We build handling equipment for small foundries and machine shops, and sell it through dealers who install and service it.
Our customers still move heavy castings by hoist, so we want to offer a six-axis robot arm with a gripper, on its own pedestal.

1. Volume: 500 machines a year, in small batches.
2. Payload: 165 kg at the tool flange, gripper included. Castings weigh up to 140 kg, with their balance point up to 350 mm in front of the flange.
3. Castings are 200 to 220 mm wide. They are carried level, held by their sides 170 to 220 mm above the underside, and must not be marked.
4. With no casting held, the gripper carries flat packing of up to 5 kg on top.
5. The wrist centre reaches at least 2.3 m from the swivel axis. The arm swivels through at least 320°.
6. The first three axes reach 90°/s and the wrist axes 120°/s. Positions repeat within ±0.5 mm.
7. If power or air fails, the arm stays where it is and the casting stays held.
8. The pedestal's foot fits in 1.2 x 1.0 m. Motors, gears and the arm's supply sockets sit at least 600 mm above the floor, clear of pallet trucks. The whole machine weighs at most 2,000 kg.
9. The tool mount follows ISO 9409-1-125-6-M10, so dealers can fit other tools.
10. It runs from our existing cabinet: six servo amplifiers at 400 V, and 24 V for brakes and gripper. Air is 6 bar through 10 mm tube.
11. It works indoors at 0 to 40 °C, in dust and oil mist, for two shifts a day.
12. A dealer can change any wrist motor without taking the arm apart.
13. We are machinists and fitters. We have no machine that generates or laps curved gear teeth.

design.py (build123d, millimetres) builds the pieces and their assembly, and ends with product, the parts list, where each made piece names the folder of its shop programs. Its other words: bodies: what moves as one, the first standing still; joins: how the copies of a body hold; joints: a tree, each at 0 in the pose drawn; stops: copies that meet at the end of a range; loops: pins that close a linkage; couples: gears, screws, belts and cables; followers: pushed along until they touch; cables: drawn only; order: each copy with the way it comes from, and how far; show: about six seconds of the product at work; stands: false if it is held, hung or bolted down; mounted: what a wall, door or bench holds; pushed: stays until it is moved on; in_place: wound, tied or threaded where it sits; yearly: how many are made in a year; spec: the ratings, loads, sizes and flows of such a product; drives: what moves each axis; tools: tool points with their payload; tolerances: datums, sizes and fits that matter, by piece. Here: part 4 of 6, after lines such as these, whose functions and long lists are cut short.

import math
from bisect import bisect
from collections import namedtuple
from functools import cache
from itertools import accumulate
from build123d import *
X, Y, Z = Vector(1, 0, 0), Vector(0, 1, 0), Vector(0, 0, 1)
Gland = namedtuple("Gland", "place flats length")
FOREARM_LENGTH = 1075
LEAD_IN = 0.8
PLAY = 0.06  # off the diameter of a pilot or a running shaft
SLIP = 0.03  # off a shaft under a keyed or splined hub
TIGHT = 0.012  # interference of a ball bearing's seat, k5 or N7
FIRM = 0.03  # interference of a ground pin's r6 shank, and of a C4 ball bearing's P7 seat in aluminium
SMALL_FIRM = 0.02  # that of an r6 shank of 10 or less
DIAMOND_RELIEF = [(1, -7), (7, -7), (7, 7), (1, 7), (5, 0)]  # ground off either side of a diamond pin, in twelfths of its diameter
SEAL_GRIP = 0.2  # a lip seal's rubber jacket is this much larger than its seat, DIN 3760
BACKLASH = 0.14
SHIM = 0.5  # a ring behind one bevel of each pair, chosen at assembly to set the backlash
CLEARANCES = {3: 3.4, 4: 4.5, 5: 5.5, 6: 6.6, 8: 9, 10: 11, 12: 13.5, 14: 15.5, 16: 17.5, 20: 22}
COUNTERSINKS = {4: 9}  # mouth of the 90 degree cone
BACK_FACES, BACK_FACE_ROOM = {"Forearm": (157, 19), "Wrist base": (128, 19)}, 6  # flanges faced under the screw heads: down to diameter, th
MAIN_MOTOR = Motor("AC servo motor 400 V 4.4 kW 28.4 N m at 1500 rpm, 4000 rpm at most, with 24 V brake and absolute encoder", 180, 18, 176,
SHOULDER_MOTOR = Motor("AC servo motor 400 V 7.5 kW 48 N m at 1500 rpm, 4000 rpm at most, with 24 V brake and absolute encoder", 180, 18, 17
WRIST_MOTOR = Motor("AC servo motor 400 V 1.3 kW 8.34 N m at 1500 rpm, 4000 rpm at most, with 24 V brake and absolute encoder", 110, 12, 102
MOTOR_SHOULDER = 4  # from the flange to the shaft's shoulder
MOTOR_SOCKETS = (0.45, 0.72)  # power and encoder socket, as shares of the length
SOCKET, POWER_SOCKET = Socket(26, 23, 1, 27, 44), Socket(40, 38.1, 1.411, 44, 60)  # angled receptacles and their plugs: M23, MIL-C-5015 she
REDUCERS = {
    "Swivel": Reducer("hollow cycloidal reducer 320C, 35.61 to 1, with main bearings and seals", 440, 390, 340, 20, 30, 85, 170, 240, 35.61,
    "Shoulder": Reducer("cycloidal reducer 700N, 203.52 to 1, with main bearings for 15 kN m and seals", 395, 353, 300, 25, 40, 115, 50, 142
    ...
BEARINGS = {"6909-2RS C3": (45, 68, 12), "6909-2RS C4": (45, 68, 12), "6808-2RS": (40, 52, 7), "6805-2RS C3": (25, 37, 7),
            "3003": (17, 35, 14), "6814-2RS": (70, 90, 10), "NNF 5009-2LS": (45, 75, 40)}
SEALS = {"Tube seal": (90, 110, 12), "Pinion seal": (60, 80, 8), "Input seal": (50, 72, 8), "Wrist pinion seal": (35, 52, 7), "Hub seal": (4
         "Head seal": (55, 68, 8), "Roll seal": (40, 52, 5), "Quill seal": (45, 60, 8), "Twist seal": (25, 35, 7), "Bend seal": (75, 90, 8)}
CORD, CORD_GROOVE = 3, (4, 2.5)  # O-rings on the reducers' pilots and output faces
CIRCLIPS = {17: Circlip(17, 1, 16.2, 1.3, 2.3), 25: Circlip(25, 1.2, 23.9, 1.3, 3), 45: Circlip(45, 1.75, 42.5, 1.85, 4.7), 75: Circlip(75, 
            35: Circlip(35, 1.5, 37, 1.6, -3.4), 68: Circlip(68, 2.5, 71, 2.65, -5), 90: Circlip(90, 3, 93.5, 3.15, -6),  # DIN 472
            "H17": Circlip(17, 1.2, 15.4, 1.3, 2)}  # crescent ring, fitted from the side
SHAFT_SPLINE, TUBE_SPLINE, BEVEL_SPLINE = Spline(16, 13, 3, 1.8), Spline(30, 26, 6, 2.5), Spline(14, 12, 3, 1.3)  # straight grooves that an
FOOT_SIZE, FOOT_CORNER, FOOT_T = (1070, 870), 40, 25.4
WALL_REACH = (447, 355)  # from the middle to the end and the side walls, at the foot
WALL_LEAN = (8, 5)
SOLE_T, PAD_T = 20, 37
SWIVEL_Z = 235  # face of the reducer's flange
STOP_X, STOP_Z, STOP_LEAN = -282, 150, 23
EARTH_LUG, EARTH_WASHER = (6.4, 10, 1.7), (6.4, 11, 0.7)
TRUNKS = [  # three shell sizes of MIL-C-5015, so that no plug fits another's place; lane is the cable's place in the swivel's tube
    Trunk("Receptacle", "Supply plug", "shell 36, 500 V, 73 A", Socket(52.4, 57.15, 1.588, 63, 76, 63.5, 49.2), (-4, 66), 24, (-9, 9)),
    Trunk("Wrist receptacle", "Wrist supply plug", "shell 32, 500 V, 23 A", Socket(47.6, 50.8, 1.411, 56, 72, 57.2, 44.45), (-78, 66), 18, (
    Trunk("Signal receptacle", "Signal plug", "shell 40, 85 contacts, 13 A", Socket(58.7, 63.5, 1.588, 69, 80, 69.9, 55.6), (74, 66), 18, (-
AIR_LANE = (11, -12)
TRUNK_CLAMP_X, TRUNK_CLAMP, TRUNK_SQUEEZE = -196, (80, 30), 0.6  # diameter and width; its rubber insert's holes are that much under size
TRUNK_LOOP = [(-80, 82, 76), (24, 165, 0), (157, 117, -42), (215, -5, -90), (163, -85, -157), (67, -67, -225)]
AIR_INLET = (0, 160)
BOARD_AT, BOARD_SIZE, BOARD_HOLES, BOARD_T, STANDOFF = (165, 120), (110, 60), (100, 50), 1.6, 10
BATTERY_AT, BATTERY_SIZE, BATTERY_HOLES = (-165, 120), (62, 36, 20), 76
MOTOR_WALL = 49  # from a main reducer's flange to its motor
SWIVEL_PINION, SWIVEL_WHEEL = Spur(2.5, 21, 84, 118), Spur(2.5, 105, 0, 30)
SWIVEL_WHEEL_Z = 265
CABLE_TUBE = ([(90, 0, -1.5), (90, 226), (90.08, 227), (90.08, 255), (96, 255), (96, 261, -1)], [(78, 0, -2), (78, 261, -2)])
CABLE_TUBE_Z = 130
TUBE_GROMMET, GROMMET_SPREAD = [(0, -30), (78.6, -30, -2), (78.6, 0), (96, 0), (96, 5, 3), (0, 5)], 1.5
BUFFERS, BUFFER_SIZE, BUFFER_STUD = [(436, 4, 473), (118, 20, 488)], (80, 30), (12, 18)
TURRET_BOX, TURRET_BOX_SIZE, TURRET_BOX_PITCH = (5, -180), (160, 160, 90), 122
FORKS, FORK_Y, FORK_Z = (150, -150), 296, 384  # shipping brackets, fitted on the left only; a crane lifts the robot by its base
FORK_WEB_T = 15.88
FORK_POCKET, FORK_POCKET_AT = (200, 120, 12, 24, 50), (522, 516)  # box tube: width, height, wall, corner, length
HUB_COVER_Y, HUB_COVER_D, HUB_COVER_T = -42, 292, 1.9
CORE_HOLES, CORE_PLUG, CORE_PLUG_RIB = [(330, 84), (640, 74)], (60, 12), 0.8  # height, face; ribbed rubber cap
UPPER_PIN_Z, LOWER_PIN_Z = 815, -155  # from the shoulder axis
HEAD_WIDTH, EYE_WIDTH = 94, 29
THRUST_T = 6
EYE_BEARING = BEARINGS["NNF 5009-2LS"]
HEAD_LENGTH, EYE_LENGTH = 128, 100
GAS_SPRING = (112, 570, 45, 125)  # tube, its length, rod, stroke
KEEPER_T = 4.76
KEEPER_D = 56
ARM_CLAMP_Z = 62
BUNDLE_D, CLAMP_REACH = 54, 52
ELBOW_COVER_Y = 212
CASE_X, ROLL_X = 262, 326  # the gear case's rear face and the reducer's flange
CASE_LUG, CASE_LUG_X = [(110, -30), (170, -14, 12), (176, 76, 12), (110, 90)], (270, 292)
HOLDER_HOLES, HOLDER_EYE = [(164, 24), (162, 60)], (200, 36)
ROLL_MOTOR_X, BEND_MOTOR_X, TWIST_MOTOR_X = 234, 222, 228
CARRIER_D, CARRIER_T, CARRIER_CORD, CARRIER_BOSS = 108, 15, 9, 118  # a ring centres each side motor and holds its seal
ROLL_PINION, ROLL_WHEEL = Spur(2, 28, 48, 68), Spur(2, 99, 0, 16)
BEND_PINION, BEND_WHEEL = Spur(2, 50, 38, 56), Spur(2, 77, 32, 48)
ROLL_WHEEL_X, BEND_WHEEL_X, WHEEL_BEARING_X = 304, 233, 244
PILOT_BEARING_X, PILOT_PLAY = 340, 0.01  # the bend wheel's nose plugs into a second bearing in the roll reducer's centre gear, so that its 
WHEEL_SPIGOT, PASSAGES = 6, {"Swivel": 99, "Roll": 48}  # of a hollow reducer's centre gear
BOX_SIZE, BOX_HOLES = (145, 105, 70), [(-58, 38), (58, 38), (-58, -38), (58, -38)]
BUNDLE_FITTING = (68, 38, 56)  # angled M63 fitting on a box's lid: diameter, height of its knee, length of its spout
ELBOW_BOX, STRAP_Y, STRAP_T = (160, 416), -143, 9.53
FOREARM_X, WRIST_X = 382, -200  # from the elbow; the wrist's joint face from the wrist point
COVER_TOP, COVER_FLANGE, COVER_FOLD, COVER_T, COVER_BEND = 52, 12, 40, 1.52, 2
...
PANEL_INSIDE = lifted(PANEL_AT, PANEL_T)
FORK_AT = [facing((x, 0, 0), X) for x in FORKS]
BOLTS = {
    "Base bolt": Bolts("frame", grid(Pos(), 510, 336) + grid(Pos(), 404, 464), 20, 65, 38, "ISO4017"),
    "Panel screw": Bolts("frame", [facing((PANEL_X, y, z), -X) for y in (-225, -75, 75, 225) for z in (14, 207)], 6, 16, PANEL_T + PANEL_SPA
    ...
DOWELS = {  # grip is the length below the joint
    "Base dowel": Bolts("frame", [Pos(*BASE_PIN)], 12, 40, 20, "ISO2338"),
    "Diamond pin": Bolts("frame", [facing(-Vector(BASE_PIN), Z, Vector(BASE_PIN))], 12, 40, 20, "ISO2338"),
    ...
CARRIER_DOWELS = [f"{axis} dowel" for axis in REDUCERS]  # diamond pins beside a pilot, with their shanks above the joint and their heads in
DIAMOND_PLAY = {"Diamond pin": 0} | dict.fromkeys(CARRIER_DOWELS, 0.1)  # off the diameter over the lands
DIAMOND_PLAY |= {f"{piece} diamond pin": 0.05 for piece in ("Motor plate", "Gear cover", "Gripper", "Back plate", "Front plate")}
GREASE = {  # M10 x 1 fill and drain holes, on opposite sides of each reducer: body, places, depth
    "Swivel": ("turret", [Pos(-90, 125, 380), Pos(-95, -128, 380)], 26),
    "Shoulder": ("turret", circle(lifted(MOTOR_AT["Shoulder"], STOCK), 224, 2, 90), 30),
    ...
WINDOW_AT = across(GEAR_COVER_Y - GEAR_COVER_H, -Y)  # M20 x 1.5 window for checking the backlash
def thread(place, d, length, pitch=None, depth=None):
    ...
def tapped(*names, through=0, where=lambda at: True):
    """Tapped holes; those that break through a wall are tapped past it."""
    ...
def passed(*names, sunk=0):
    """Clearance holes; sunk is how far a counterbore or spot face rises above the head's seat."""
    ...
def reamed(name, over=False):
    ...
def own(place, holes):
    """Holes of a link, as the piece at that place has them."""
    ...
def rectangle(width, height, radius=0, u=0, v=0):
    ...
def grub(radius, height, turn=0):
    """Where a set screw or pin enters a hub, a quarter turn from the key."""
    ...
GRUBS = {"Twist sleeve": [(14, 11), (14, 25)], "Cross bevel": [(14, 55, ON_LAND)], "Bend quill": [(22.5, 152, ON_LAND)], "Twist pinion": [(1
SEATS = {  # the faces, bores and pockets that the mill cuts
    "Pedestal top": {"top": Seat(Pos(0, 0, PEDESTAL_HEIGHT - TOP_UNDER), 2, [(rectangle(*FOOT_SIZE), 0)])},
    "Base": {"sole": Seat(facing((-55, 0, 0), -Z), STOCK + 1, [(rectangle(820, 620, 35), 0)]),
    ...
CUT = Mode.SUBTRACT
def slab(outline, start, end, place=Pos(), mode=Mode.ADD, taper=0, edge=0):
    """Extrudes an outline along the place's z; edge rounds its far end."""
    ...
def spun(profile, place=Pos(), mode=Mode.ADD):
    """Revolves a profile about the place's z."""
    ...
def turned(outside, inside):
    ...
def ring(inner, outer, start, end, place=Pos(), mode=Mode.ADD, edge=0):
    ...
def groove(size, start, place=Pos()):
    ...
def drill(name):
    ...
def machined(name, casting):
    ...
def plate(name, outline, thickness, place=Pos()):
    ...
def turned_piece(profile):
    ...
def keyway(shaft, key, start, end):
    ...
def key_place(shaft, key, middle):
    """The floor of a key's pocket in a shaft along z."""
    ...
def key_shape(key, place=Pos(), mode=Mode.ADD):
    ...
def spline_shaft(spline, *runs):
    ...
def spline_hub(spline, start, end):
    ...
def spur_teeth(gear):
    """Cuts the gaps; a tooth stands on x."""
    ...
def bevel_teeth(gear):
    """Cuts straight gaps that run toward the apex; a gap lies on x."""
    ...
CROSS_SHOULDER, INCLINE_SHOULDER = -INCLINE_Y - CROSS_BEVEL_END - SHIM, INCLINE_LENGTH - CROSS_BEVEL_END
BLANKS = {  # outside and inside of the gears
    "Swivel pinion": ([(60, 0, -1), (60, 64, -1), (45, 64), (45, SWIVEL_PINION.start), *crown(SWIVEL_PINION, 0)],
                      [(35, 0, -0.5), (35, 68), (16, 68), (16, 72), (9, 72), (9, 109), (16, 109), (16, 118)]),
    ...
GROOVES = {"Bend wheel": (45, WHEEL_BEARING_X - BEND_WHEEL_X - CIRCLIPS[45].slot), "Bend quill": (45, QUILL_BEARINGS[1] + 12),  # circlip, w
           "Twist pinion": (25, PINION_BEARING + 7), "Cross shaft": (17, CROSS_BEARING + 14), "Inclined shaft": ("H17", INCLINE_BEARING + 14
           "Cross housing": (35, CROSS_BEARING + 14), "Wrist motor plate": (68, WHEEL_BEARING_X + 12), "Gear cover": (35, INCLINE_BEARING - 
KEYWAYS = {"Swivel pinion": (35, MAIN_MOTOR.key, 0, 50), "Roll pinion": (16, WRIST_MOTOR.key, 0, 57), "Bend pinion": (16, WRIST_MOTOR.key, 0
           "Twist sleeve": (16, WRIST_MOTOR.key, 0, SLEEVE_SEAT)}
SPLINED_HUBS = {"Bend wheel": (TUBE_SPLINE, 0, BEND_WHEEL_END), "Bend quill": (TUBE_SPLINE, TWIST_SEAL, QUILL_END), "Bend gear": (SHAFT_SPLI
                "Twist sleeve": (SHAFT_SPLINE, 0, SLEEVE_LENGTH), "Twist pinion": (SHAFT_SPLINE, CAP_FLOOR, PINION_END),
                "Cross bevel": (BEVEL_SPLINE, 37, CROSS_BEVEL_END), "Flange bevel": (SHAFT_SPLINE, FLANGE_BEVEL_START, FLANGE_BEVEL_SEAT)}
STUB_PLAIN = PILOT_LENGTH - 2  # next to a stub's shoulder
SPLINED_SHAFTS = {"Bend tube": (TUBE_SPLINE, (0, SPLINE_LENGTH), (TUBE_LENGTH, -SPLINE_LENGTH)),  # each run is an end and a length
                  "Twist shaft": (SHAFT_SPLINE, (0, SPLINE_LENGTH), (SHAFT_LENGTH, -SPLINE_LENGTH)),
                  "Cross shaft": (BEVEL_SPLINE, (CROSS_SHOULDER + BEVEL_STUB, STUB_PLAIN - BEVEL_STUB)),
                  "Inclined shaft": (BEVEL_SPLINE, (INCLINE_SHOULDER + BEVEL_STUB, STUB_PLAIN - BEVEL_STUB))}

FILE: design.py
def reducer_cover_casting():
    with BuildPart() as cover:
        spun(REDUCER_COVER)
        for place in circle(Pos(), 188, 3):
            slab(18, -3, 21, place, taper=2)
        slab(COVER_PLUG_BOSS[0], -COVER_PLUG_BOSS[1], 0, COVER_PLUG_AT, taper=3, edge=1.5)
    return cover.part


def make_reducer_cover():
    return machined("Reducer cover", reducer_cover_casting())


def make_bend_quill():
    with BuildPart() as quill:
        turned(*BLANKS["Bend quill"])
        groove(*GROOVES["Bend quill"])
        bevel_teeth(BEND_MITRE)
        spline_hub(*SPLINED_HUBS["Bend quill"])
        drill("Bend quill")
    return quill.part


def make_bend_gear():
    with BuildPart() as gear:
        turned(*BLANKS["Bend gear"])
        bevel_teeth(BEND_MITRE)
        spline_hub(*SPLINED_HUBS["Bend gear"])
    return gear.part


def make_twist_pinion():
    with BuildPart() as pinion:
        turned(*BLANKS["Twist pinion"])
        groove(*GROOVES["Twist pinion"])
        bevel_teeth(TWIST_MITRE)
        spline_hub(*SPLINED_HUBS["Twist pinion"])
        drill("Twist pinion")
    return pinion.part


def make_cross_shaft():
    with BuildPart() as shaft:
        turned(*BLANKS["Cross shaft"])
        groove(*GROOVES["Cross shaft"])
        bevel_teeth(TWIST_MITRE)
        spline_shaft(*SPLINED_SHAFTS["Cross shaft"])
    return shaft.part


def make_cross_bevel():
    with BuildPart() as gear:
        turned(*BLANKS["Cross bevel"])
        bevel_teeth(CROSS_BEVEL)
        spline_hub(*SPLINED_HUBS["Cross bevel"])
        drill("Cross bevel")
    return gear.part


def make_inclined_shaft():
    with BuildPart() as shaft:
        turned(*BLANKS["Inclined shaft"])
        groove(*GROOVES["Inclined shaft"])
        bevel_teeth(FLANGE_BEVEL)
        spline_shaft(*SPLINED_SHAFTS["Inclined shaft"])
    return shaft.part


def make_flange_bevel():
    with BuildPart() as gear:
        turned(*BLANKS["Flange bevel"])
        bevel_teeth(FLANGE_BEVEL)
        spline_hub(*SPLINED_HUBS["Flange bevel"])
    return gear.part


def make_quill_spacer():
    return turned_piece(QUILL_SPACER)


def make_pinion_spacer():
    return turned_piece(PINION_SPACER)


def make_retainer():
    with BuildPart() as retainer:
        turned(*RETAINER)
        drill("Retainer")
    return retainer.part


def make_cross_housing():
    with BuildPart() as housing:
        turned(*CROSS_HOUSING)
        groove(*GROOVES["Cross housing"])
        drill("Cross housing")
    return housing.part


def make_tool_flange():
    with BuildPart() as flange:
        turned(TOOL_FLANGE, sum(FLANGE_RECESSES, []))
        drill("Tool flange")
    return flange.part


# ---- Gripper

MOUNT = [(BODY_Z[1] - FINGER_Z, -27), (27, -27, 4), (27, 27, 4), (BODY_Z[1] - FINGER_Z, 27)]
UPRIGHT = [(HEEL_X, UPRIGHT_Z[0]), (UPRIGHT_X[1], UPRIGHT_Z[0]), (UPRIGHT_X[1], UPRIGHT_Z[1]), (UPRIGHT_X[0], UPRIGHT_Z[1]),
           (UPRIGHT_X[0], UPRIGHT_Z[0] + HEEL_T, 10), (HEEL_X, UPRIGHT_Z[0] + HEEL_T, 2)]

MILLED = {  # outline, thickness, place of the underside
    "Back plate": (BACK_PLATE, BACK_T, FLANGE_AT),
    "Deck plate": (SHELF, DECK_T, Pos(0, 0, BODY_Z[1] - DECK_T)),
    "Floor plate": (SHELF, PLATE_T, Pos(0, 0, BODY_Z[0])),
    "Front plate": (FRONT_PLATE, PLATE_T, lifted(FLANGE_AT, FRONT_X)),
    "Finger": (FINGER, FINGER_T, Pos(0, 0, -FINGER_T / 2)),
    "Cylinder mount": (MOUNT, CYLINDER_MOUNT_T, Pos()),
    "Guide block": (rectangle(GUIDE_WIDTH, GUIDE_Z[1] - GUIDE_Z[0], 0, 0, sum(GUIDE_Z) / 2), GUIDE_X[1] - GUIDE_X[0], lifted(FLANGE_AT, GUIDE_X[0])),
    "Guide cap": (GUIDE_CAP, 2 * GUIDE_CAP_Y, across(GUIDE_CAP_Y, -Y)),
    "Upright": (UPRIGHT, 2 * UPRIGHT_Y, across(UPRIGHT_Y, -Y)),
    "Lower jaw": (JAW, JAW_T, Pos(0, 0, UPRIGHT_Z[0] - JAW_T)),
    "Post": (POST, POST_Z - BODY_Z[1], Pos(0, 0, BODY_Z[1])),
}


def make_back_plate():
    return plate("Back plate", *MILLED["Back plate"])


def make_deck_plate():
    return plate("Deck plate", *MILLED["Deck plate"])


def make_floor_plate():
    return plate("Floor plate", *MILLED["Floor plate"])


def make_front_plate():
    return plate("Front plate", *MILLED["Front plate"])


def make_side_plate():
    return plate("Side plate", SIDE_PLATE, SIDE_T)


def make_finger():
    return plate("Finger", *MILLED["Finger"])


def make_rack():
    module, face = GRIP_PINION.module, FINGER_T / 2
    half = (math.pi * module / 2 + BACKLASH) / 2
    gap = [(side * (half - height * tan(20)), face + module + height) for side, height in ((-1, -1.5 * module), (1, -1.5 * module), (1, 1.25 * module), (-1, 1.25 * module))]
    with BuildPart() as rack:
        slab(rectangle(RACK[0], RACK_Y[1] - RACK_Y[0], 0, RACK_X, sum(RACK_Y) / 2), face, face + RACK[1])
        for k in RACK_GAPS:
            slab(gap, -RACK[0], RACK[0], facing((RACK_X, k * math.pi * module, 0), X), CUT)
        drill("Rack")
    return rack.part


def make_grip_pinion():
    with BuildPart() as pinion:
        turned(*BLANKS["Grip pinion"])
        spur_teeth(GRIP_PINION)
    return pinion.part


def make_cylinder_mount():
    return plate("Cylinder mount", *MILLED["Cylinder mount"])


def make_guide_block():
    return plate("Guide block", *MILLED["Guide block"])


def make_guide_cap():
    return plate("Guide cap", *MILLED["Guide cap"])


def make_upright():
    return plate("Upright", *MILLED["Upright"])


def make_rod_plate():
    return plate("Rod plate", rectangle(*ROD_PLATE), ROD_PLATE_T)


def make_height_rod():
    with BuildPart() as rod:
        turned(*HEIGHT_ROD)
        ring(ROD_RELIEF[0], ROD_STUD[0] + 1, -ROD_RELIEF[1], 0, mode=CUT)
    return rod.part


def make_lower_jaw():
    return plate("Lower jaw", *MILLED["Lower jaw"])


def make_tip_insert():
    return plate("Tip insert", INSERT, INSERT_T)


def make_facing(size, thickness):
    with BuildPart() as pad:
        slab(rectangle(*size), 0, thickness)
    return pad.part


def make_jaw_pad():
    return make_facing(JAW_PAD, JAW_PAD_T)


def make_finger_pad():
    return make_facing(FINGER_PAD, FINGER_PAD_T)


def make_post():
    return plate("Post", *MILLED["Post"])


def make_riser():
    side, wall, corner = RISER
    with BuildPart() as riser:
        slab(rectangle(side, side, corner, 0, POST_Z + side / 2), *RISER_X, FLANGE_AT)
        slab(rectangle(side - 2 * wall, side - 2 * wall, corner - wall, 0, POST_Z + side / 2), *RISER_X, FLANGE_AT, CUT)
        drill("Riser")
    return riser.part


def make_tray():
    return plate("Tray", TRAY, TRAY_T)


def make_tray_pad():
    with BuildPart() as pad:
        slab(PAD, 0, PAD_HEIGHT)
    return pad.part


# ---- Bought parts

SOCKET_KEYS = {3: 2.5, 4: 3, 5: 4, 6: 5, 8: 6, 10: 8, 12: 10, 14: 12, 16: 14}
CAP_HEADS = {3: 5.5, 4: 7, 5: 8.5, 6: 10, 8: 13, 10: 16, 12: 18, 14: 21, 16: 24}
BUTTON_HEADS = {4: (7.6, 2.2, 2.5), 6: (10.5, 3.3, 4)}
STATOR_END, BRAKE_END = 0.62, 0.8  # shares of a motor's length
BOX_END, BOX_SIDE, BOX_LID = BOX_SIZE[0] / 2, BOX_SIZE[1] / 2, BOX_SIZE[2]
TURRET_BOX_SIDE, TURRET_BOX_LID = TURRET_BOX_SIZE[0] / 2, TURRET_BOX_SIZE[2]
GLANDS = {  # each is sized for its cable; the motors' leads go by number
    "Junction box": {**{k: Gland(facing((-TURRET_BOX_SIDE, y, z), -X), 24, 12) for k, y, z in ((1, 40, 60), (2, -12, 60), (3, 40, 20), (4, -12, 20))},
                     "Receptacle": Gland(Pos(-29, 6, TURRET_BOX_LID), 36, 14), "Signal receptacle": Gland(Pos(-27, 46, TURRET_BOX_LID), 30, 14),
                     "Wrist receptacle": Gland(Pos(11, 58, TURRET_BOX_LID), 30, 14), "air": Gland(facing((47, TURRET_BOX_SIDE, 56), Y), 17, 12)},
    "Elbow box": {**{k: Gland(facing((BOX_END, y, z), X), 24, 12) for k, y, z in ((5, -4, 52), (6, -4, 20), (7, -36, 52), (8, -36, 20))},
                  **{k: Gland(facing((x, BOX_SIDE, z), Y), 24, 12) for k, x, z in ((9, -26, 18), (10, 6, 18), (11, -26, 52), (12, 6, 52))},
                  "hose": Gland(facing((46, BOX_SIDE, 46), Y), 40, 22), "conduit": Gland(facing((16, -30, 0), -Z), 40, 30),
                  "air 0": Gland(facing((-18, -40, 0), -Z), 14, 20), "air 1": Gland(facing((-36, -40, 0), -Z), 14, 20)}}
BUNDLE_KNEES = {"Junction box": Pos(35, 4, TURRET_BOX_LID + BUNDLE_FITTING[1]) * Rot(0, 0, 10) * Rot(45, 0, 0),  # z along the spout
                "Elbow box": Pos(-20, 14, BOX_LID + BUNDLE_FITTING[1]) * Rot(0, 0, 120) * Rot(90, 0, 0)}
VALVE_PORTS = spots(Pos(0, 0, VALVE[2] + 10), [(0, 6), (0, -8), (-6, -34), (-6, -47), (6, -34), (6, -47)])


def hexagon(flats, start, end, place=Pos(), mode=Mode.ADD):
    slab([(flats / 2 / cos(30) * cos(60 * k), flats / 2 / cos(30) * sin(60 * k)) for k in range(6)], start, end, place, mode)


@cache
def make_screw(standard, d, length):
    shank = [(0, -length), (d, -length, -0.6), (d, 0)]
    with BuildPart() as screw:
        if standard == "ISO4762":
            spun(shank + [(CAP_HEADS[d], 0), (CAP_HEADS[d], d, -d / 10), (0, d)])
            hexagon(SOCKET_KEYS[d], 0.45 * d, d, mode=CUT)
        elif standard == "ISO7380":
            head, height, key = BUTTON_HEADS[d]
            spun(shank + [(head, 0), (head, height, 0.8 * height), (0, height)])
            hexagon(key, 0.4 * height, height, mode=CUT)
        elif standard == "ISO10642":  # its length counts the head
            cone = COUNTERSINKS[d]
            spun([*shank[:2], (d, (d - cone) / 2), (cone - 1, -0.5), (cone - 1, 0), (0, 0)])
            hexagon(BUTTON_HEADS[d][2], -1.8, 0, mode=CUT)
        elif standard == "ISO4017":
            spun(shank + [(0, 0)])
            hexagon(1.5 * d, 0, 0.625 * d)
        elif standard == "ISO4026":
            spun(shank + [(0, 0)])
            hexagon(d / 2, -2.3, 0, mode=CUT)
        else:
            ring(0, d, 0, length, edge=d / 10)
    return screw.part


def make_plain_ring(inner, outer, width, edge=0):
    with BuildPart() as part:
        ring(inner, outer, 0, width, edge=edge)
    return part.part


def make_bearing_ring(size, outer):
    bore_d, outside, width = BEARINGS[size]
    split = bore_d + 0.4 * (outside - bore_d) + 0.1 * outer
    with BuildPart() as part:
        ring(*((split, outside) if outer else (bore_d, split)), 0, width, edge=0.5)
        with Locations((0, 0, width / 2)):  # the row of balls, and its track
            Torus((bore_d + outside) / 4 - 0.5, 0.14 * (outside - bore_d) + 0.02 * outer, mode=CUT if outer else Mode.ADD)
    return part.part


def make_roller_ring(outer):
    """The inner ring carries the rollers; the outer one has a circlip groove near each face."""
    bore_d, outside, width = EYE_BEARING
    with BuildPart() as part:
        if outer:
            ring(KEEPER_D + 2.1, outside, 0.5, width - 0.5, edge=0.4)
            for start in ((width - EYE_WIDTH) / 2 - CIRCLIPS[outside].slot, (width + EYE_WIDTH) / 2):
                groove(outside, start)
        else:
            ring(bore_d, KEEPER_D + 2, 0, width, edge=0.6)
        ring(KEEPER_D, outside - 8 + 0.04 * outer, 7 - 0.02 * outer, width - 7 + 0.02 * outer, mode=CUT if outer else Mode.ADD)
    return part.part


def make_needle_bearing(size):
    return make_plain_ring(size[0] + 0.04, *size[1:], 0.3)


def make_lip_seal(name):
    shaft, outside, width = SEALS[name]
    wall = min(5, 0.3 * (outside - shaft))
    with BuildPart() as seal:
        spun([(shaft + 0.6 * wall, 0), (outside + SEAL_GRIP, 0, -0.12 * wall), (outside + SEAL_GRIP, width, -0.12 * wall), (outside - wall, width), (outside - wall, 0.3 * width),
              (shaft + 1.2 * wall, 0.3 * width), (shaft + 1.2 * wall, 0.95 * width), (shaft + 0.6 * wall, 0.95 * width), (shaft, 0.72 * width)])
    return seal.part


def make_circlip(size):
    clip = CIRCLIPS[size]
    with BuildPart() as part:
        ring(*sorted((clip.groove, clip.groove + 2 * clip.band)), 0, clip.thick)
        slab(rectangle(clip.seat * (0.8 if size == "H17" else 1 / 6), 2 * clip.seat, 0, 0, -clip.seat), 0, clip.thick, mode=CUT)
    return part.part


def make_diamond_pin(name):
    """Its upper half bears only across the line to the round dowel or pilot."""
    pin = DOWELS[name]
    shank, head, edge = pin.d + (FIRM if pin.d > 10 else SMALL_FIRM), pin.d - DIAMOND_PLAY[name], pin.d / 10
    joint = pin.length - pin.grip if name in CARRIER_DOWELS else pin.grip
    with BuildPart() as part:
        turned([(shank, 0, -edge), (shank, joint), (head, joint), (head, pin.length, -edge)], [])
        for side in (1, -1):
            slab([(side * u * pin.d / 12, v * pin.d / 12) for u, v in DIAMOND_RELIEF], joint, pin.length, mode=CUT)
    return part.part


def make_screw_plug(d):
    with BuildPart() as plug:
        ring(0, d, -8, 0, edge=0.5)
        hexagon(d / 2, -4, 0, mode=CUT)
    return plug.part


def make_pivot_nipple():
    with BuildPart() as nipple:
        spun([(0, 3), (2.5, 3), (2.5, -5.5), (8, -5.5, -0.6), (8, 3), (4.9, 4.4), (4.9, 5.8), (6.5, 6.8), (6.5, 7.9), (3.2, 10.5), (0, 10.5)])
        hexagon(9, 0, 3)
    return nipple.part


def make_core_plug():
    with BuildPart() as cap:
        ring(0, CORE_PLUG[0], -CORE_PLUG[1], 0, edge=0.8)
        for z in (-10, -6):
            spun([(0, z), (CORE_PLUG[0], z), (CORE_PLUG[0] + 2 * CORE_PLUG_RIB, z + 3), (0, z + 3)])
        slab(CORE_PLUG[0] - 8, -CORE_PLUG[1], -3, mode=CUT)
    return cap.part


def make_pinion_cap():
    with BuildPart() as cap:
        ring(0, PINION_CAP[0] + CAP_GRIP, -PINION_CAP[1], 0, edge=0.4)
        slab(PINION_CAP[0] - 2, -PINION_CAP[1], -1, mode=CUT)
    return cap.part


def make_grommet():
    with BuildPart() as grommet:
        spun([(16, -DECK_T), (LEAD_HOLE_D, -DECK_T, -0.8), (LEAD_HOLE_D, 0), (25, 0), (25, 2, 1), (16, 2, 1)])
    return grommet.part


def make_buffer():
    stud, length = BUFFER_STUD
    with BuildPart() as buffer:
        spun([(0, -length), (stud, -length, -0.6), (stud, 0), (BUFFER_SIZE[0], 0), (*BUFFER_SIZE, 10), (0, BUFFER_SIZE[1])])
    return buffer.part


def socket_size(motor, share):
    return POWER_SOCKET if motor is not WRIST_MOTOR and share == MOTOR_SOCKETS[0] else SOCKET


def motor_socket(motor, share):
    """The mouth of an angled receptacle on a motor's side."""
    size, side = socket_size(motor, share), -1 if motor is WRIST_MOTOR else 1
    return facing(((motor.body + size.plug + 1) / 2, side * size.body / 2 * (size is SOCKET), share * motor.length), Y * side)


def motor_shell(motor, start, end, share):
    """A length of a motor's housing with its receptacle: eight-sided on the main axes, round at the wrist."""
    size = socket_size(motor, share)
    slab(motor.body if motor is WRIST_MOTOR else rectangle(motor.body, motor.body, -0.3 * motor.body), start, end, edge=1.5)
    slab(rectangle(size.body + 8, size.body, 4, -4), -size.body, 0, motor_socket(motor, share))
    ring(size.thread - 5, size.thread, 0, 10, motor_socket(motor, share))


def rotor_profile(motor, gap=0):
    """Journal, magnets, brake disc and code disc."""
    journal, length, air = motor.shaft + 6 + gap / 10, motor.length, 2 * gap
    profile = [(0, -MOTOR_SHOULDER), (journal, -MOTOR_SHOULDER)]
    for share, start, end in ((0.5, 0.14, 0.56), (0.62, 0.68, 0.72), (0.36, 0.86, 0.88)):
        low, high = start * length - gap / 5, end * length + gap / 5
        profile += [(journal, low), (share * motor.body + air, low), (share * motor.body + air, high), (journal, high)]
    return profile[:-1] + [(0, profile[-1][1])]


def make_motor_stator(motor):
    with BuildPart() as stator:
        slab(rectangle(motor.flange, motor.flange, -motor.flange / 16), 0, motor.plate)
        ring(0, motor.pilot - PLAY, -3, 1, edge=0.5)
        motor_shell(motor, motor.plate, STATOR_END * motor.length, MOTOR_SOCKETS[0])
        spun(rotor_profile(motor, 0.5), mode=CUT)
        for place in circle(Pos(), motor.circle, 4, 45):
            slab(CLEARANCES[motor.screw], 0, motor.plate, place, CUT)
    return stator.part


def make_motor_brake(motor):
    with BuildPart() as brake:
        motor_shell(motor, STATOR_END * motor.length, BRAKE_END * motor.length, MOTOR_SOCKETS[1])
        spun(rotor_profile(motor, 0.5), mode=CUT)
    return brake.part


def make_motor_encoder(motor):
    with BuildPart() as encoder:
        slab(min(100, motor.body - 14), BRAKE_END * motor.length, motor.length, edge=12)
        spun(rotor_profile(motor, 0.5), mode=CUT)
    return encoder.part


def end_thread(motor):
    return thread(facing((0, 0, -motor.reach), -Z), *((5, 14) if motor is WRIST_MOTOR else (8, 20)))


def pierce(holes):
    """Plain holes in a bought part."""
    for hole in holes:
        slab(hole.d, -(hole.thread or hole.depth), 0, Location(Plane(hole.at, z_dir=hole.way)), CUT)


def make_motor_rotor(motor):
    with BuildPart() as rotor:
        spun(rotor_profile(motor))
        ring(0, motor.shaft - SLIP, -motor.reach, 0, edge=0.8)
        key_shape(motor.key, key_place(motor.shaft, motor.key, -10 - motor.key.length / 2))
        pierce([end_thread(motor)])
    return rotor.part


def make_cable_plug(size):
    """A round plug with its coupling nut and cable grip."""
    d, thread_d, length = size.plug, size.thread, size.length
    with BuildPart() as plug:
        spun([(thread_d, 0), (d, 0, -0.5), (d, 0.35 * length, -0.5), (0.82 * d, 0.35 * length), (0.82 * d, 0.45 * length), (0.95 * d, 0.45 * length),
              (0.95 * d, 0.85 * length), (0.7 * d, length), (0, length), (0, 11), (thread_d, 11)])
    return plug.part


def reducer_holes(axis, part):
    """The holes of a reducer's case, carrier or input, in its own frame."""
    if part == "case":
        return own(REDUCER_AT[axis], passed(f"{axis} case screw") + (tapped("Reducer cover screw") if axis == "Bend" else []))
    if part == "input":
        return own(REDUCER_AT[axis], tapped(*[name for name in (f"{axis} wheel screw", f"{axis} bevel screw") if name in BOLTS]))
    screws = passed("Bend carrier screw", sunk=14) if axis == "Bend" else tapped(f"{axis} carrier screw")
    return own(CARRIER_AT[axis], screws + (reamed(f"{axis} dowel") if f"{axis} dowel" in DOWELS else []))


def carrier_profile(unit, gap=0):
    """Two end plates in the main bearings, and between them the cycloidal discs in their ring of pins."""
    plates, discs, low, high = unit.carrier - PLAY + 2 * gap, unit.carrier + 8 + 2 * gap, -unit.flange - gap, gap
    return [(0, -unit.out), (plates, -unit.out, -LEAD_IN), (plates, low), (discs, low), (discs, high), (plates, high), (plates, unit.rear - 2 + 60 * gap), (0, unit.rear - 2 + 60 * gap)]


def input_collar(unit, gap=0):
    return [(0, -unit.out + 22 - gap), (unit.bore + 10 + 2 * gap, -unit.out + 22 - gap), (unit.bore + 10 + 2 * gap, -unit.out + 32 + gap), (0, -unit.out + 32 + gap)]


def pilot_seal(axis):
    return Pos(0, 0, -30 if axis == "Bend" else REDUCERS[axis].rear / 2)


def make_o_ring(inner):
    with BuildPart() as seal:
        Torus((inner + CORD) / 2, CORD / 2)
    return seal.part


def make_reducer_case(axis):
    unit = REDUCERS[axis]
    with BuildPart() as case:
        ring(0, unit.pilot - PLAY, 8 - unit.out, unit.rear, edge=1)
        ring(0, unit.outside, -unit.flange, 0, edge=0.8)
        spun(carrier_profile(unit, 0.05), mode=CUT)
        ring(unit.pilot - 2 * CORD_GROOVE[1], unit.pilot, -CORD_GROOVE[0] / 2, CORD_GROOVE[0] / 2, pilot_seal(axis), CUT)
        pierce(reducer_holes(axis, "case"))
        if axis == "Bend":  # the case is the output; its end shield steadies the input shaft
            ring(unit.bore + 0.1, unit.pilot - 4, unit.rear - 1, unit.rear + 3)
            for place in circle(Pos(), 115, 9, 23):
                slab(20, unit.rear - 1, unit.rear + 3, place, CUT)
    return case.part


def make_reducer_carrier(axis):
    unit = REDUCERS[axis]
    with BuildPart() as carrier:
        spun(carrier_profile(unit))
        slab(unit.bore + 0.1, -unit.out, unit.rear, mode=CUT)
        spun(input_collar(unit, 0.1), mode=CUT)
        ring(unit.seal, unit.seal + 2 * CORD_GROOVE[0], -unit.out, CORD_GROOVE[1] - unit.out, mode=CUT)
        pierce(reducer_holes(axis, "carrier"))
    return carrier.part


INPUT_STUBS = {"Bend": (BEND_GEAR_END + SHIM - BEND_Y, -1), "Twist": (TWIST_X - INCLINE_X + FLANGE_BEVEL_START - SHIM, 1)}  # shoulder, way


def make_reducer_input(axis):
    unit = REDUCERS[axis]
    with BuildPart() as shaft:
        spun(input_collar(unit))
        if axis in ("Swivel", "Roll"):  # centre gear, with a spigot for the wheel and a passage
            top, spigot = (SWIVEL_WHEEL_Z - SWIVEL_Z if axis == "Swivel" else ROLL_X - ROLL_WHEEL_X), BLANKS[f"{axis} wheel"][1][0][0]
            slab(unit.bore, 10 - unit.out, top)
            ring(0, spigot - PLAY, 0, top + WHEEL_SPIGOT, edge=0.8)
            slab(PASSAGES[axis], -unit.out, top + WHEEL_SPIGOT, mode=CUT)
            if axis == "Roll":
                slab(BEARINGS["6808-2RS"][1] - TIGHT, -unit.out, ROLL_X - PILOT_BEARING_X, mode=CUT)
            pierce(reducer_holes(axis, "input"))
        elif axis in ("Shoulder", "Elbow"):  # input gear, keyed and screwed to the motor's shaft
            top, end = MOTOR_WALL - MOTOR_SHOULDER, MOTOR_WALL - MAIN_MOTOR.reach
            ring(0, unit.bore, 24 - unit.out, top, edge=0.8)
            slab(MAIN_MOTOR.shaft, end - 2, top, mode=CUT)
            keyway(MAIN_MOTOR.shaft, MAIN_MOTOR.key, top - 50, top)
            slab(9, -unit.out, end, mode=CUT)
            slab(15, -unit.out, end - BOLTS[f"{axis} input screw"].grip, mode=CUT)
        else:  # input shaft for a bevel gear
            shoulder, way = INPUT_STUBS[axis]
            slab(unit.bore, *((shoulder, unit.rear + 3) if axis == "Bend" else (10 - unit.out, shoulder)))
            ring(0, SHAFT_SPLINE.outside - SLIP, *sorted((0, shoulder + way * INPUT_STUB)), edge=0.8)
            spline_shaft(SHAFT_SPLINE, (shoulder + way * INPUT_STUB, way * (STUB_PLAIN - INPUT_STUB)))
            pierce(reducer_holes(axis, "input"))
    return shaft.part


PISTON = (88, 312, 330)  # on the gas spring's rod, from the lower pin
PISTON_ROOM = 2  # travel left when the arm stands upright


def make_gas_spring_cylinder():
    tube, length, rod, stroke = GAS_SPRING
    floor = PISTON[1] - PISTON_ROOM - (UPPER_PIN - LOWER_PIN).length
    with BuildPart() as cylinder:
        ring(0, 126, -HEAD_LENGTH - 22, -HEAD_LENGTH, edge=2)
        slab(tube, -HEAD_LENGTH, -HEAD_LENGTH - length, edge=8)
        slab(PISTON[0] + 0.1, floor, floor + stroke + PISTON[2] - PISTON[1], mode=CUT)
        slab(rod + 0.1, floor, -HEAD_LENGTH - length, mode=CUT)
        pierce(tapped("Balancer head screw"))
    return cylinder.part


def make_gas_spring_rod():
    piston, low, high = PISTON
    with BuildPart() as rod:
        spun([(0, EYE_LENGTH - 30), (24, EYE_LENGTH - 30, -1.5), (24, EYE_LENGTH), (GAS_SPRING[2], EYE_LENGTH, -2), (GAS_SPRING[2], low), (piston, low), (piston, high), (0, high)])
    return rod.part


def make_junction_box(name, size, screws, at):
    (d, height, spout), knee = BUNDLE_FITTING, BUNDLE_KNEES[name]
    with BuildPart() as box:
        slab(rectangle(*size[:2], 6), 0, size[2] - 14, edge=1)
        slab(rectangle(*size[:2], 6), size[2] - 14, size[2], edge=2)
        for entry in GLANDS[name].values():
            hexagon(entry.flats, 0, entry.length, entry.place)
        spun([(0, -height), (d, -height), (d, 10 - height), (d - 6, 10 - height), (d - 6, d / 2 - 3, d / 2 - 6), (0, d / 2 - 3)], Pos(knee.position))
        spun([(0, 0), (d - 10, 0), (d - 10, spout - 20), (d - 2, spout - 20), (d - 2, spout, -2), (0, spout)], knee)
        if name == "Elbow box":  # heads of the screws that hold its terminal rail
            for place in grid(facing((-BOX_END, 28, 28), -X), 0, 36):
                slab(9, 0, 3, place, edge=2)
        pierce(own(at, passed(screws)))
    return box.part


def make_harness_clamp():
    with BuildPart() as clamp:
        slab(20, 0, CLAMP_REACH - BUNDLE_D / 2 - 2)
        ring(BUNDLE_D + 1, BUNDLE_D + 9, -15, 15, facing((0, 0, CLAMP_REACH), Y), edge=1)
        slab(8, 0, 16, mode=CUT)
    return clamp.part


def lying(lane, spread=1):
    """A lane of the swivel's tube where the trunks lie level: how far under their middle, and how far to its left."""
    return tuple(Vector(lane).rotate(Axis.Z, -TRUNK_LOOP[-1][2]) * spread)[:2]


def make_trunk_clamp():
    (d, width), middle = TRUNK_CLAMP, facing((0, 0, CLAMP_REACH), Y, Z)
    with BuildPart() as clamp:
        slab(20, 0, CLAMP_REACH - d / 2 + 2)
        ring(0, d, -width / 2, width / 2, middle, edge=1)
        for hole, lane in [(trunk.d - TRUNK_SQUEEZE, trunk.lane) for trunk in TRUNKS] + [(10, AIR_LANE)]:
            slab(hole, -width, width, middle * Pos(*lying(lane, GROMMET_SPREAD)), CUT)
        slab(8, 0, 13, mode=CUT)
    return clamp.part


def make_conduit_holder():
    with BuildPart() as holder:
        slab(rectangle(34, 60, 6, 167, 42), 0, 4)
        ring(CONDUIT_D + 1, CONDUIT_D + 9, 0, 20, Pos(*HOLDER_EYE), edge=1)
        for place in spots(Pos(), HOLDER_HOLES):
            slab(9, 0, 4, place, CUT)
    return holder.part


def make_band(size, d, stretch=0):
    """A strap round a cable, drawn out where tubes lie beside it."""
    width, thickness = size
    with BuildPart() as band:
        for grow, mode in ((2 * thickness, Mode.ADD), (0, CUT)):
            slab(rectangle(d + stretch + grow, d + grow, (d + grow) / 2 - 0.5, stretch / 2), -width / 2, width / 2, mode=mode)
        slab(rectangle(7, 4, 1, stretch / 2, d / 2 + 2.5), -width / 2 - 1, width / 2 + 1)  # its lock
    return band.part


def make_receptacle(size):
    with BuildPart() as socket:
        slab(rectangle(size.square, size.square, 6), 0, 4)
        slab(size.body, -20, 0)
        slab(size.thread, 4, 19)
        for place in grid(Pos(), size.holes, size.holes):
            slab(4.5, 0, 4, place, CUT)
    return socket.part


def make_tube_grommet():
    with BuildPart() as grommet:
        spun(TUBE_GROMMET)
        for d, lane in [(trunk.d, trunk.lane) for trunk in TRUNKS] + [(10, AIR_LANE)]:
            slab(d, TUBE_GROMMET[0][1], TUBE_GROMMET[-1][1], Pos(Vector(lane) * GROMMET_SPREAD), CUT)
    return grommet.part


def make_bulkhead(d, flats, length, passage, capped=False):
    with BuildPart() as fitting:
        hexagon(flats, 0, 10)
        ring(0, flats - 1, 5, length, edge=1.5)
        slab(d, -9, 0)
        slab(passage, -9, length - 4 * capped, mode=CUT)
    return fitting.part


LUG_MOUTH = facing((18, 0, 3), X)


def make_earth_lug():
    hole, outside, thickness = EARTH_LUG
    with BuildPart() as lug:
        ring(hole, outside, 0, thickness)
        slab(rectangle(8, 5, 0, 7.5), 0, thickness)
        slab(5.5, -8, 0, LUG_MOUTH)
    return lug.part


def make_standoff():
    with BuildPart() as standoff:
        hexagon(5.5, 0, STANDOFF)
        slab(3, -4.5, 0)
        slab(3, STANDOFF - 6, STANDOFF, mode=CUT)
    return standoff.part


def make_battery():
    with BuildPart() as pack:
        slab(rectangle(BATTERY_HOLES + 12, BATTERY_SIZE[1], 3), 0, 3)
        slab(rectangle(*BATTERY_SIZE[:2], 3), 0, BATTERY_SIZE[2], edge=2)
        for place in grid(Pos(), BATTERY_HOLES, 0):
            slab(4.5, 0, 3, place, CUT)
    return pack.part


def rail_section(gap=0):
    half, top = RAIL[0] / 2 + gap, RAIL[1] + gap
    side = [(half, 0), (half, 10), (half - 3, 13), (half, 16), (half, top)]
    return side + [(-u, v) for u, v in side[::-1]]


def make_rail():
    with BuildPart() as rail:
        slab(rail_section(), -RAIL[2] / 2, RAIL[2] / 2, TO_COVER)
        pierce(own(Pos(RAIL_X, 0, RAIL_Z), passed("Rail screw", sunk=9)))
    return rail.part


CARRIAGE_THREADS = [thread(p, 6, 8) for p in grid(Pos(0, 0, CARRIAGE[2]), *CARRIAGE_HOLES)]
CYLINDER_THREADS = [thread(p, 6, 13) for p in grid(Pos(), CYLINDER_HOLES, CYLINDER_HOLES)]
ROD_END = FINGER[1][1] - CYLINDER_Y
CYLINDER_PORTS = [facing((CYLINDER[0] / 2, 0, z), X) for z in (-9, 9 - CYLINDER[1])]


def make_carriage():
    with BuildPart() as carriage:
        slab(rectangle(*CARRIAGE[:2], 2), 5.5, CARRIAGE[2])
        slab(rail_section(0.05), -CARRIAGE[1], CARRIAGE[1], TO_COVER, CUT)
        pierce(CARRIAGE_THREADS)
    return carriage.part

def make_air_cylinder():
    with BuildPart() as cylinder:
        slab(rectangle(CYLINDER[0], CYLINDER[0], 5), -CYLINDER[1], 0)
        for port in CYLINDER_PORTS:
            ring(4, 12, 0, 14, port, edge=1)
        slab(CYLINDER_BORE + 0.1, -28 - FINGER_STROKE, -18, mode=CUT)
        slab(12.1, -18, 0, mode=CUT)
        pierce(CYLINDER_THREADS)
    return cylinder.part


def make_piston_rod():
    with BuildPart() as rod:
        spun([(0, -28), (CYLINDER_BORE, -28), (CYLINDER_BORE, -18), (12, -18), (12, ROD_END, -0.5), (8, ROD_END), (8, ROD_END - 16), (0, ROD_END - 16)])
    return rod.part


def make_pinion_screw():
    shoulder, length, d, reach = PINION_SCREW
    with BuildPart() as screw:
        spun([(0, -reach), (d, -reach, -0.6), (d, -2.6), (4.6, -2.6), (4.6, 0), (shoulder - SLIP, 0), (shoulder - SLIP, length), (13, length), (13, length + 5.5, -0.5), (0, length + 5.5)])
        hexagon(4, length + 2.2, length + 5.5, mode=CUT)
    return screw.part


def make_valve():
    with BuildPart() as valve:
        slab(rectangle(*VALVE[:2], 2), 0, VALVE[2])
        slab(rectangle(26, 28, 3, 0, VALVE[1] / 2 - 15), 0, VALVE[2] + 22, edge=2)  # coil and its plug
        for place in VALVE_PORTS:
            slab(11, -10, 0, place)
        for place in grid(Pos(), 0, 40):
            slab(4.5, 0, VALVE[2], place, CUT)
    return valve.part


def make_distributor():
    with BuildPart() as hub:
        slab(rectangle(*HUB_SIZE[:2], 4), 0, HUB_SIZE[2], edge=2)
        for place in spots(Pos(0, 0, HUB_SIZE[2]), HUB_PORTS):
            ring(8, SENSOR_SOCKET.thread, 0, 10, place)
        slab(14, 0, 13, Pos(*HUB_PORTS[-1], HUB_SIZE[2]), edge=1)  # cap of the spare port
        ring(12, TRUNK_SOCKET.thread, 0, 10, Pos(*HUB_TRUNK, HUB_SIZE[2]))
        for place in spots(Pos(), HUB_HOLES):
            slab(4.5, 0, HUB_SIZE[2], place, CUT)
    return hub.part


# ---- Where every copy stands

def on(body, *places):
    return [(body, FRAMES[body] * place) for place in places or [Pos()]]


def carried(copies, *offsets):
    """Copies that ride on other copies."""
    return [(body, place * offset) for body, place in copies for offset in offsets]


def meshed(copies, gear, mates, mate):
    """Turns a gear about its axis until its teeth fall in its mate's gaps."""
    (body, place), other = copies[0], mates[0][1]

    def toward(a, b):
        line = point(a.inverse(), point(b, Z))
        return atan(line.Y, line.X)
    sense = -1 if direction(place, Z).dot(direction(other, Z)) < -0.99 else 1
    return [(body, place * Rot(0, 0, toward(place, other) - (180 - sense * mate.teeth * toward(other, place)) / gear.teeth))]


def keyed(copies, gears):
    """Turns a shaft until its key or spline falls in a gear's."""
    return [(body, facing(place.position, direction(place, Z), direction(gears[0][1], X))) for body, place in copies]


def motor_pinion(axis, pinion, wheels, wheel):
    return meshed(on(f"{axis.lower()} rotor", lifted(MOTOR_AT[axis], -MOTOR_SHOULDER, True)), pinion, wheels, wheel)


def down_forearm(x):
    return lifted(FLANGE_AT, x - FOREARM_LENGTH)


def pedestal_wall(turn, end):
    return PEDESTAL_AT * Rot(0, 0, turn) * Pos(WALL_REACH[not end], 0, FOOT_T) * Rot(0, -WALL_LEAN[not end], 0) * FLANGE_AT


def on_cable(spot):
    """A place whose z runs along a cable, with x toward the link's left."""
    way = Vector(spot[3:]).normalized()
    return facing(spot[:3], way, Y - way * way.Y)


def set_screws(name, shaft):
    return carried(AT[name], *[grub(shaft / 2 + 6, *rest) for _, *rest in GRUBS[name]])


MAIN_MOTORS = on("turret", MOTOR_AT["Swivel"], MOTOR_AT["Shoulder"] * Rot(0, 0, 90)) + on("elbow housing", MOTOR_AT["Elbow"])  # all with their sockets to the rear
WRIST_MOTORS = on("elbow housing", MOTOR_AT["Roll"], MOTOR_AT["Bend"], MOTOR_AT["Twist"])
AT = {
    "Pedestal foot": on("frame", PEDESTAL_AT), "Pedestal top": on("frame", TOP_AT),
    "Pedestal end": on("frame", pedestal_wall(0, True), pedestal_wall(180, True)),
    "Pedestal side": on("frame", pedestal_wall(90, False), pedestal_wall(270, False)),
    "Base": on("frame"), "Base washer": on("frame", *[lifted(p, PAD_T - 2) for p in BOLTS["Base bolt"].places]),
    "Connector panel": on("frame", PANEL_AT), "Panel gasket": on("frame", PANEL_INSIDE),
    "Panel spacer": on("frame", *BOLTS["Panel screw"].places), "Earth lug": on("frame", *BOLTS["Earth screw"].places),
    "Earth washer": on("frame", *[lifted(p, EARTH_LUG[2]) for p in BOLTS["Earth screw"].places]), "Swivel stop": on("swivel stop", STOP_AT * Rot(0, 0, STOP_LEAN)),
    **{name: on("frame", lifted(PANEL_AT * Pos(*trunk.at), -out, True)) for trunk in TRUNKS for name, out in ((trunk.receptacle, 0), (trunk.plug, 8.5))},
    "Drain fitting": on("frame", DRAIN_AT), "Drain port": on("frame", DRAIN_PORT_AT), "Tube grommet": on("turret", Pos(0, 0, CABLE_TUBE_Z + CABLE_TUBE[0][-1][1])),
    "Air inlet": on("frame", lifted(PANEL_AT * Pos(*AIR_INLET), 0, True)),
    "Standoff": on("frame", *grid(PANEL_INSIDE * Pos(*BOARD_AT), *BOARD_HOLES)),
    "Backup board": on("frame", PANEL_INSIDE * Pos(*BOARD_AT, STANDOFF)), "Battery": on("frame", PANEL_INSIDE * Pos(*BATTERY_AT)),
    "Tube seal": on("frame", lifted(SEATS["Base"]["carrier seat"].place, -14)),
    "Turret": on("turret"), "Cable tube": on("turret", Pos(0, 0, CABLE_TUBE_Z)), "Pinion seal": on("turret", lifted(MOTOR_AT["Swivel"], -5, True)),
    "Input seal": carried(MAIN_MOTORS[1:], lifted(Pos(), -5, True)),
    "Swivel wheel": on("swivel wheel", Pos(0, 0, SWIVEL_WHEEL_Z)), "Shoulder motor plate": on("turret", REDUCER_AT["Shoulder"]),
    "Buffer": on("turret", *map(Pos, BUFFERS)),
    "Fork ear": on("turret", *[Pos(x, FORK_Y, FORK_Z) for x in FORKS]), "Fork web": on("turret", *FORK_AT),
    "Fork pocket": on("turret", *[at * Pos(*FORK_POCKET_AT, FORK_WEB_T / 2) for at in FORK_AT]),
    "Junction box": on("turret", BOX_AT[0]), "Elbow box": on("elbow housing", BOX_AT[1]),
    "Lower arm": on("lower arm"), "Hub cover": on("lower arm", across(HUB_COVER_Y, -Y)), "Core plug": on("lower arm", *[across(y, z=z) for z, y in CORE_HOLES]),
    "Balancer bracket": on("turret", BRACKET_AT), "Lower pin": on("turret", KEEPER_AT), "Keeper": on("turret", KEEPER_AT),
    "Upper pin": on("lower arm", STRAP_AT), "Harness strap": on("lower arm", STRAP_AT),
    "Harness clamp": on("lower arm", STRAP_AT * Pos(0, ARM_CLAMP_Z, KEEPER_T)), "Trunk clamp": on("frame", TRUNK_CLAMP_AT),
    "Balancer head": on("balancer"), "Gas spring cylinder": on("balancer"), "Balancer eye": on("balancer rod"), "Gas spring rod": on("balancer rod"),
    "Head bearing": on("balancer", across(HEAD_WIDTH / 2 - 8.5, -Y), across(8.5 - HEAD_WIDTH / 2)),
    "Head seal": on("balancer", across(HEAD_WIDTH / 2 - 0.3, -Y), across(0.3 - HEAD_WIDTH / 2)), "Head cover": on("balancer", HEAD_COVER_AT),
    "Thrust ring": on("lower arm", across(UPPER_BOSS_Y, -Y, UPPER_PIN_Z), lifted(STRAP_AT, -THRUST_T)),
    "Pivot nipple": on("balancer", HEAD_NIPPLE_AT) + on("balancer rod", EYE_NIPPLE_AT),
    "Circlip 75": on("balancer rod", across(EYE_WIDTH / 2), across(-EYE_WIDTH / 2, -Y)),
    "Elbow housing": on("elbow housing"), "Elbow cover": on("elbow housing", across(ELBOW_COVER_Y)), "Wrist motor plate": on("elbow housing"),
    "Roll ring": on("elbow housing", on_forearm(ROLL_X + 20)), "Roll wheel": on("roll wheel", on_forearm(ROLL_WHEEL_X, -X)),
    "Box strap": on("elbow housing", across(STRAP_Y, -Y)),
    "Conduit holder": on("elbow housing", on_forearm(CASE_LUG_X[1])),
    "Cable tie": on("elbow housing", on_cable(CONDUIT_RUN[1])) + on("tool", *map(on_cable, CONDUIT_LOOP)), "Sleeve band": on("elbow housing", on_cable(BUNDLE_BOW)),
    "Power gland": on("elbow housing", LEAD_GLAND_AT[0]), "Encoder gland": on("elbow housing", LEAD_GLAND_AT[1]),
    "Seal carrier": carried(WRIST_MOTORS[:2], lifted(Pos(), 0, True)), "Carrier O-ring": carried(WRIST_MOTORS[:2], Pos(0, 0, -CARRIER_CORD)),
    "Wrist pinion seal": carried(WRIST_MOTORS[:2], lifted(Pos(), -5, True)), "Roll seal": on("roll wheel", on_forearm(FOREARM_X - 15)),
    "Hub seal": on("roll wheel", on_forearm(ROLL_WHEEL_X - WHEEL_SPIGOT - 1, -X)) + carried(WRIST_MOTORS[2:], lifted(Pos(), -5, True)),
    "Centre tube": on("forearm", FOREARM_AT), "Half ring": on("forearm", *circle(lifted(FOREARM_AT, BACK_FACES["Forearm"][1]), 0, 2)),
    "Guide loop": on("forearm", lifted(GUIDE_LOOP_AT, COVER_T)), "Guide loop washer": on("forearm", lifted(GUIDE_LOOP_AT, COVER_T + GUIDE_WIRE)),
    "Forearm": on("forearm", FOREARM_AT), "Forearm cover": on("forearm", FOREARM_AT),
    "Bend wheel": on("bend shaft", down_forearm(BEND_WHEEL_X)), "Bend tube": on("bend shaft", down_forearm(BEND_TUBE_SPAN[0])),
    "Bend quill": on("bend shaft", UP_FOREARM), "Quill spacer": on("bend shaft", lifted(UP_FOREARM, QUILL_BEARINGS[0] + 12)),
    "Twist sleeve": on("twist shaft", down_forearm(TWIST_MOTOR_X + WRIST_MOTOR.reach - SLEEVE_SEAT)), "Twist shaft": on("twist shaft", down_forearm(TWIST_SHAFT_SPAN[0])),
    "Steady bush": on("twist shaft", down_forearm(STEADY_X)), "Twist pinion": on("twist shaft", UP_FOREARM),
    "Wrist base": on("forearm"), "Retainer": on("forearm", UP_FOREARM), "Cross housing": on("forearm", TO_COVER),
    "Retainer shim": on("forearm", lifted(UP_FOREARM, RETAINER_NOSE - SHIM)), "Pinion spacer": on("bend shaft", UP_FOREARM),
    "Wrist body": on("wrist"), "Gear cover": on("wrist"), "Reducer cover": on("wrist", REDUCER_AT["Bend"]),
    "Window plug": on("wrist", WINDOW_AT) + on("turret", TURRET_PLUG_AT),
    "Shaft needle bearing": on("wrist", lifted(INCLINE_AT, INCLINE_NEEDLES)), "Tool flange": on("tool", FLANGE_AT),
    "Cross needle bearing": on("forearm", lifted(TO_COVER, CROSS_NEEDLES_AT)), "Pinion needle bearing": on("bend shaft", lifted(UP_FOREARM, PINION_NEEDLES_AT)),
    "Bend seal": on("wrist", lifted(TO_COVER, BEND_SEAL)), "Quill seal": on("forearm", lifted(UP_FOREARM, QUILL_SEAL, True)),
    "Twist seal": on("bend shaft", lifted(UP_FOREARM, TWIST_SEAL, True)), "Pinion cap": on("twist shaft", lifted(UP_FOREARM, CAP_FLOOR)),
    "Shaft shim": on("cross shaft", lifted(TO_COVER, CROSS_BEARING - SHIM)), "Bevel shim": on("cross shaft", lifted(TO_COVER, CROSS_SHOULDER)),
    "Grease plug": [copy for body, places, _ in GREASE.values() for copy in on(body, *[lifted(p, -0.5) for p in places])],
    "Side plate": on("tool", across(BODY_Y + SIDE_T, -Y)), "Grommet": on("tool", Pos(*LEAD_HOLE, BODY_Z[1])),
    "Conduit gland": on("tool", facing((CONDUIT_AT[0], BODY_Y + SIDE_T, CONDUIT_AT[1]), Y)),
    "Rail": on("tool", Pos(RAIL_X, 0, RAIL_Z)),
    "Carriage": on("left finger", Pos(RAIL_X, CARRIAGE_Y, RAIL_Z)) + on("right finger", Pos(RAIL_X, -CARRIAGE_Y, RAIL_Z)),
    "Finger": on("left finger", FINGER_AT[0]) + on("right finger", FINGER_AT[1]),
    "Piston rod": on("left finger", CYLINDER_AT[0]) + on("right finger", CYLINDER_AT[1]),
    "Air cylinder": on("tool", *CYLINDER_AT), "Cylinder mount": on("tool", *CYLINDER_AT), "Valve": on("tool", Pos(*VALVE_AT, BODY_Z[0] + PLATE_T)),
    "Height rod": on("tool", HEIGHT_ROD_AT), "Tip insert": on("tool", Pos(0, 0, UPRIGHT_Z[0] - 3)), "Tray": on("tool", Pos(0, 0, TRAY_Z)),
    "Rod plate": on("tool", ROD_PLATE_AT), "Jaw pad": on("tool", JAW_PAD_AT),
    "Tray pad": on("tool", *spots(Pos(0, 0, TRAY_Z + TRAY_T), PADS)), "Distributor": on("tool", HUB_PLACE),
    "Sensor plug": on("tool", *spots(lifted(HUB_PLACE, HUB_SIZE[2]), HUB_PORTS[:-1])), "Trunk plug": on("tool", HUB_PLACE * Pos(*HUB_TRUNK, HUB_SIZE[2])),
    "Rack": on("left finger", FINGER_AT[0]) + on("right finger", FINGER_AT[1]),
    "Grip pinion": on("grip pinion", lifted(GRIP_PINION_AT, 0.1)), "Grip pinion screw": on("tool", lifted(GRIP_PINION_AT, -PINION_SCREW_SUNK)),
} | {name: on("tool") for name in ("Back plate", "Deck plate", "Floor plate", "Front plate", "Guide block", "Guide cap", "Upright", "Lower jaw", "Post", "Riser")}

AT["Finger pad"] = carried(AT["Finger"], facing((FINGER_PAD_X, FINGER[7][1], 0), -Y))
AT["Swivel pinion"] = motor_pinion("Swivel", SWIVEL_PINION, AT["Swivel wheel"], SWIVEL_WHEEL)
AT["Roll pinion"] = motor_pinion("Roll", ROLL_PINION, AT["Roll wheel"], ROLL_WHEEL)
AT["Bend pinion"] = motor_pinion("Bend", BEND_PINION, AT["Bend wheel"], BEND_WHEEL)
AT["Bend gear"] = meshed(on("bend input", TO_REDUCER), BEND_MITRE, AT["Bend quill"], BEND_MITRE)
AT["Cross shaft"] = meshed(on("cross shaft", TO_COVER), TWIST_MITRE, AT["Twist pinion"], TWIST_MITRE)
AT["Cross bevel"] = keyed(on("cross shaft", across(INCLINE_Y)), AT["Cross shaft"])
AT["Cross bevel"] += meshed(on("inclined shaft", lifted(INCLINE_AT, INCLINE_LENGTH, True)), CROSS_BEVEL, AT["Cross bevel"], CROSS_BEVEL)
AT["Inclined shaft"] = keyed(on("inclined shaft", INCLINE_AT), AT["Cross bevel"][1:])
AT["Flange bevel"] = meshed(on("twist input", facing((INCLINE_X, 0, 0), -X)), FLANGE_BEVEL, AT["Inclined shaft"], FLANGE_BEVEL)
AT["End washer"] = carried(AT["Roll pinion"], Pos(0, 0, KEYWAYS["Roll pinion"][3])) + carried(AT["Bend pinion"], Pos(0, 0, KEYWAYS["Bend pinion"][3]))
AT["End washer"] += carried(AT["Bend gear"], lifted(Pos(), BEND_GEAR_SEAT, True)) + carried(AT["Flange bevel"], Pos(0, 0, FLANGE_BEVEL_SEAT))
AT["Input shim"] = carried(AT["Bend gear"], lifted(Pos(), BEND_GEAR_END + SHIM, True)) + carried(AT["Flange bevel"], Pos(0, 0, FLANGE_BEVEL_START - SHIM))
AT["Set screw"] = (set_screws("Twist sleeve", WRIST_MOTOR.shaft - SLIP) + set_screws("Cross bevel", BEVEL_SEAT - SLIP)
                   + set_screws("Bend quill", BEND_TUBE[0] - PLAY) + set_screws("Twist pinion", TWIST_SHAFT - PLAY))
SERVOS = {"Main": (MAIN_MOTOR, MAIN_MOTORS[::2]), "Shoulder": (SHOULDER_MOTOR, MAIN_MOTORS[1:2]), "Wrist": (WRIST_MOTOR, WRIST_MOTORS)}
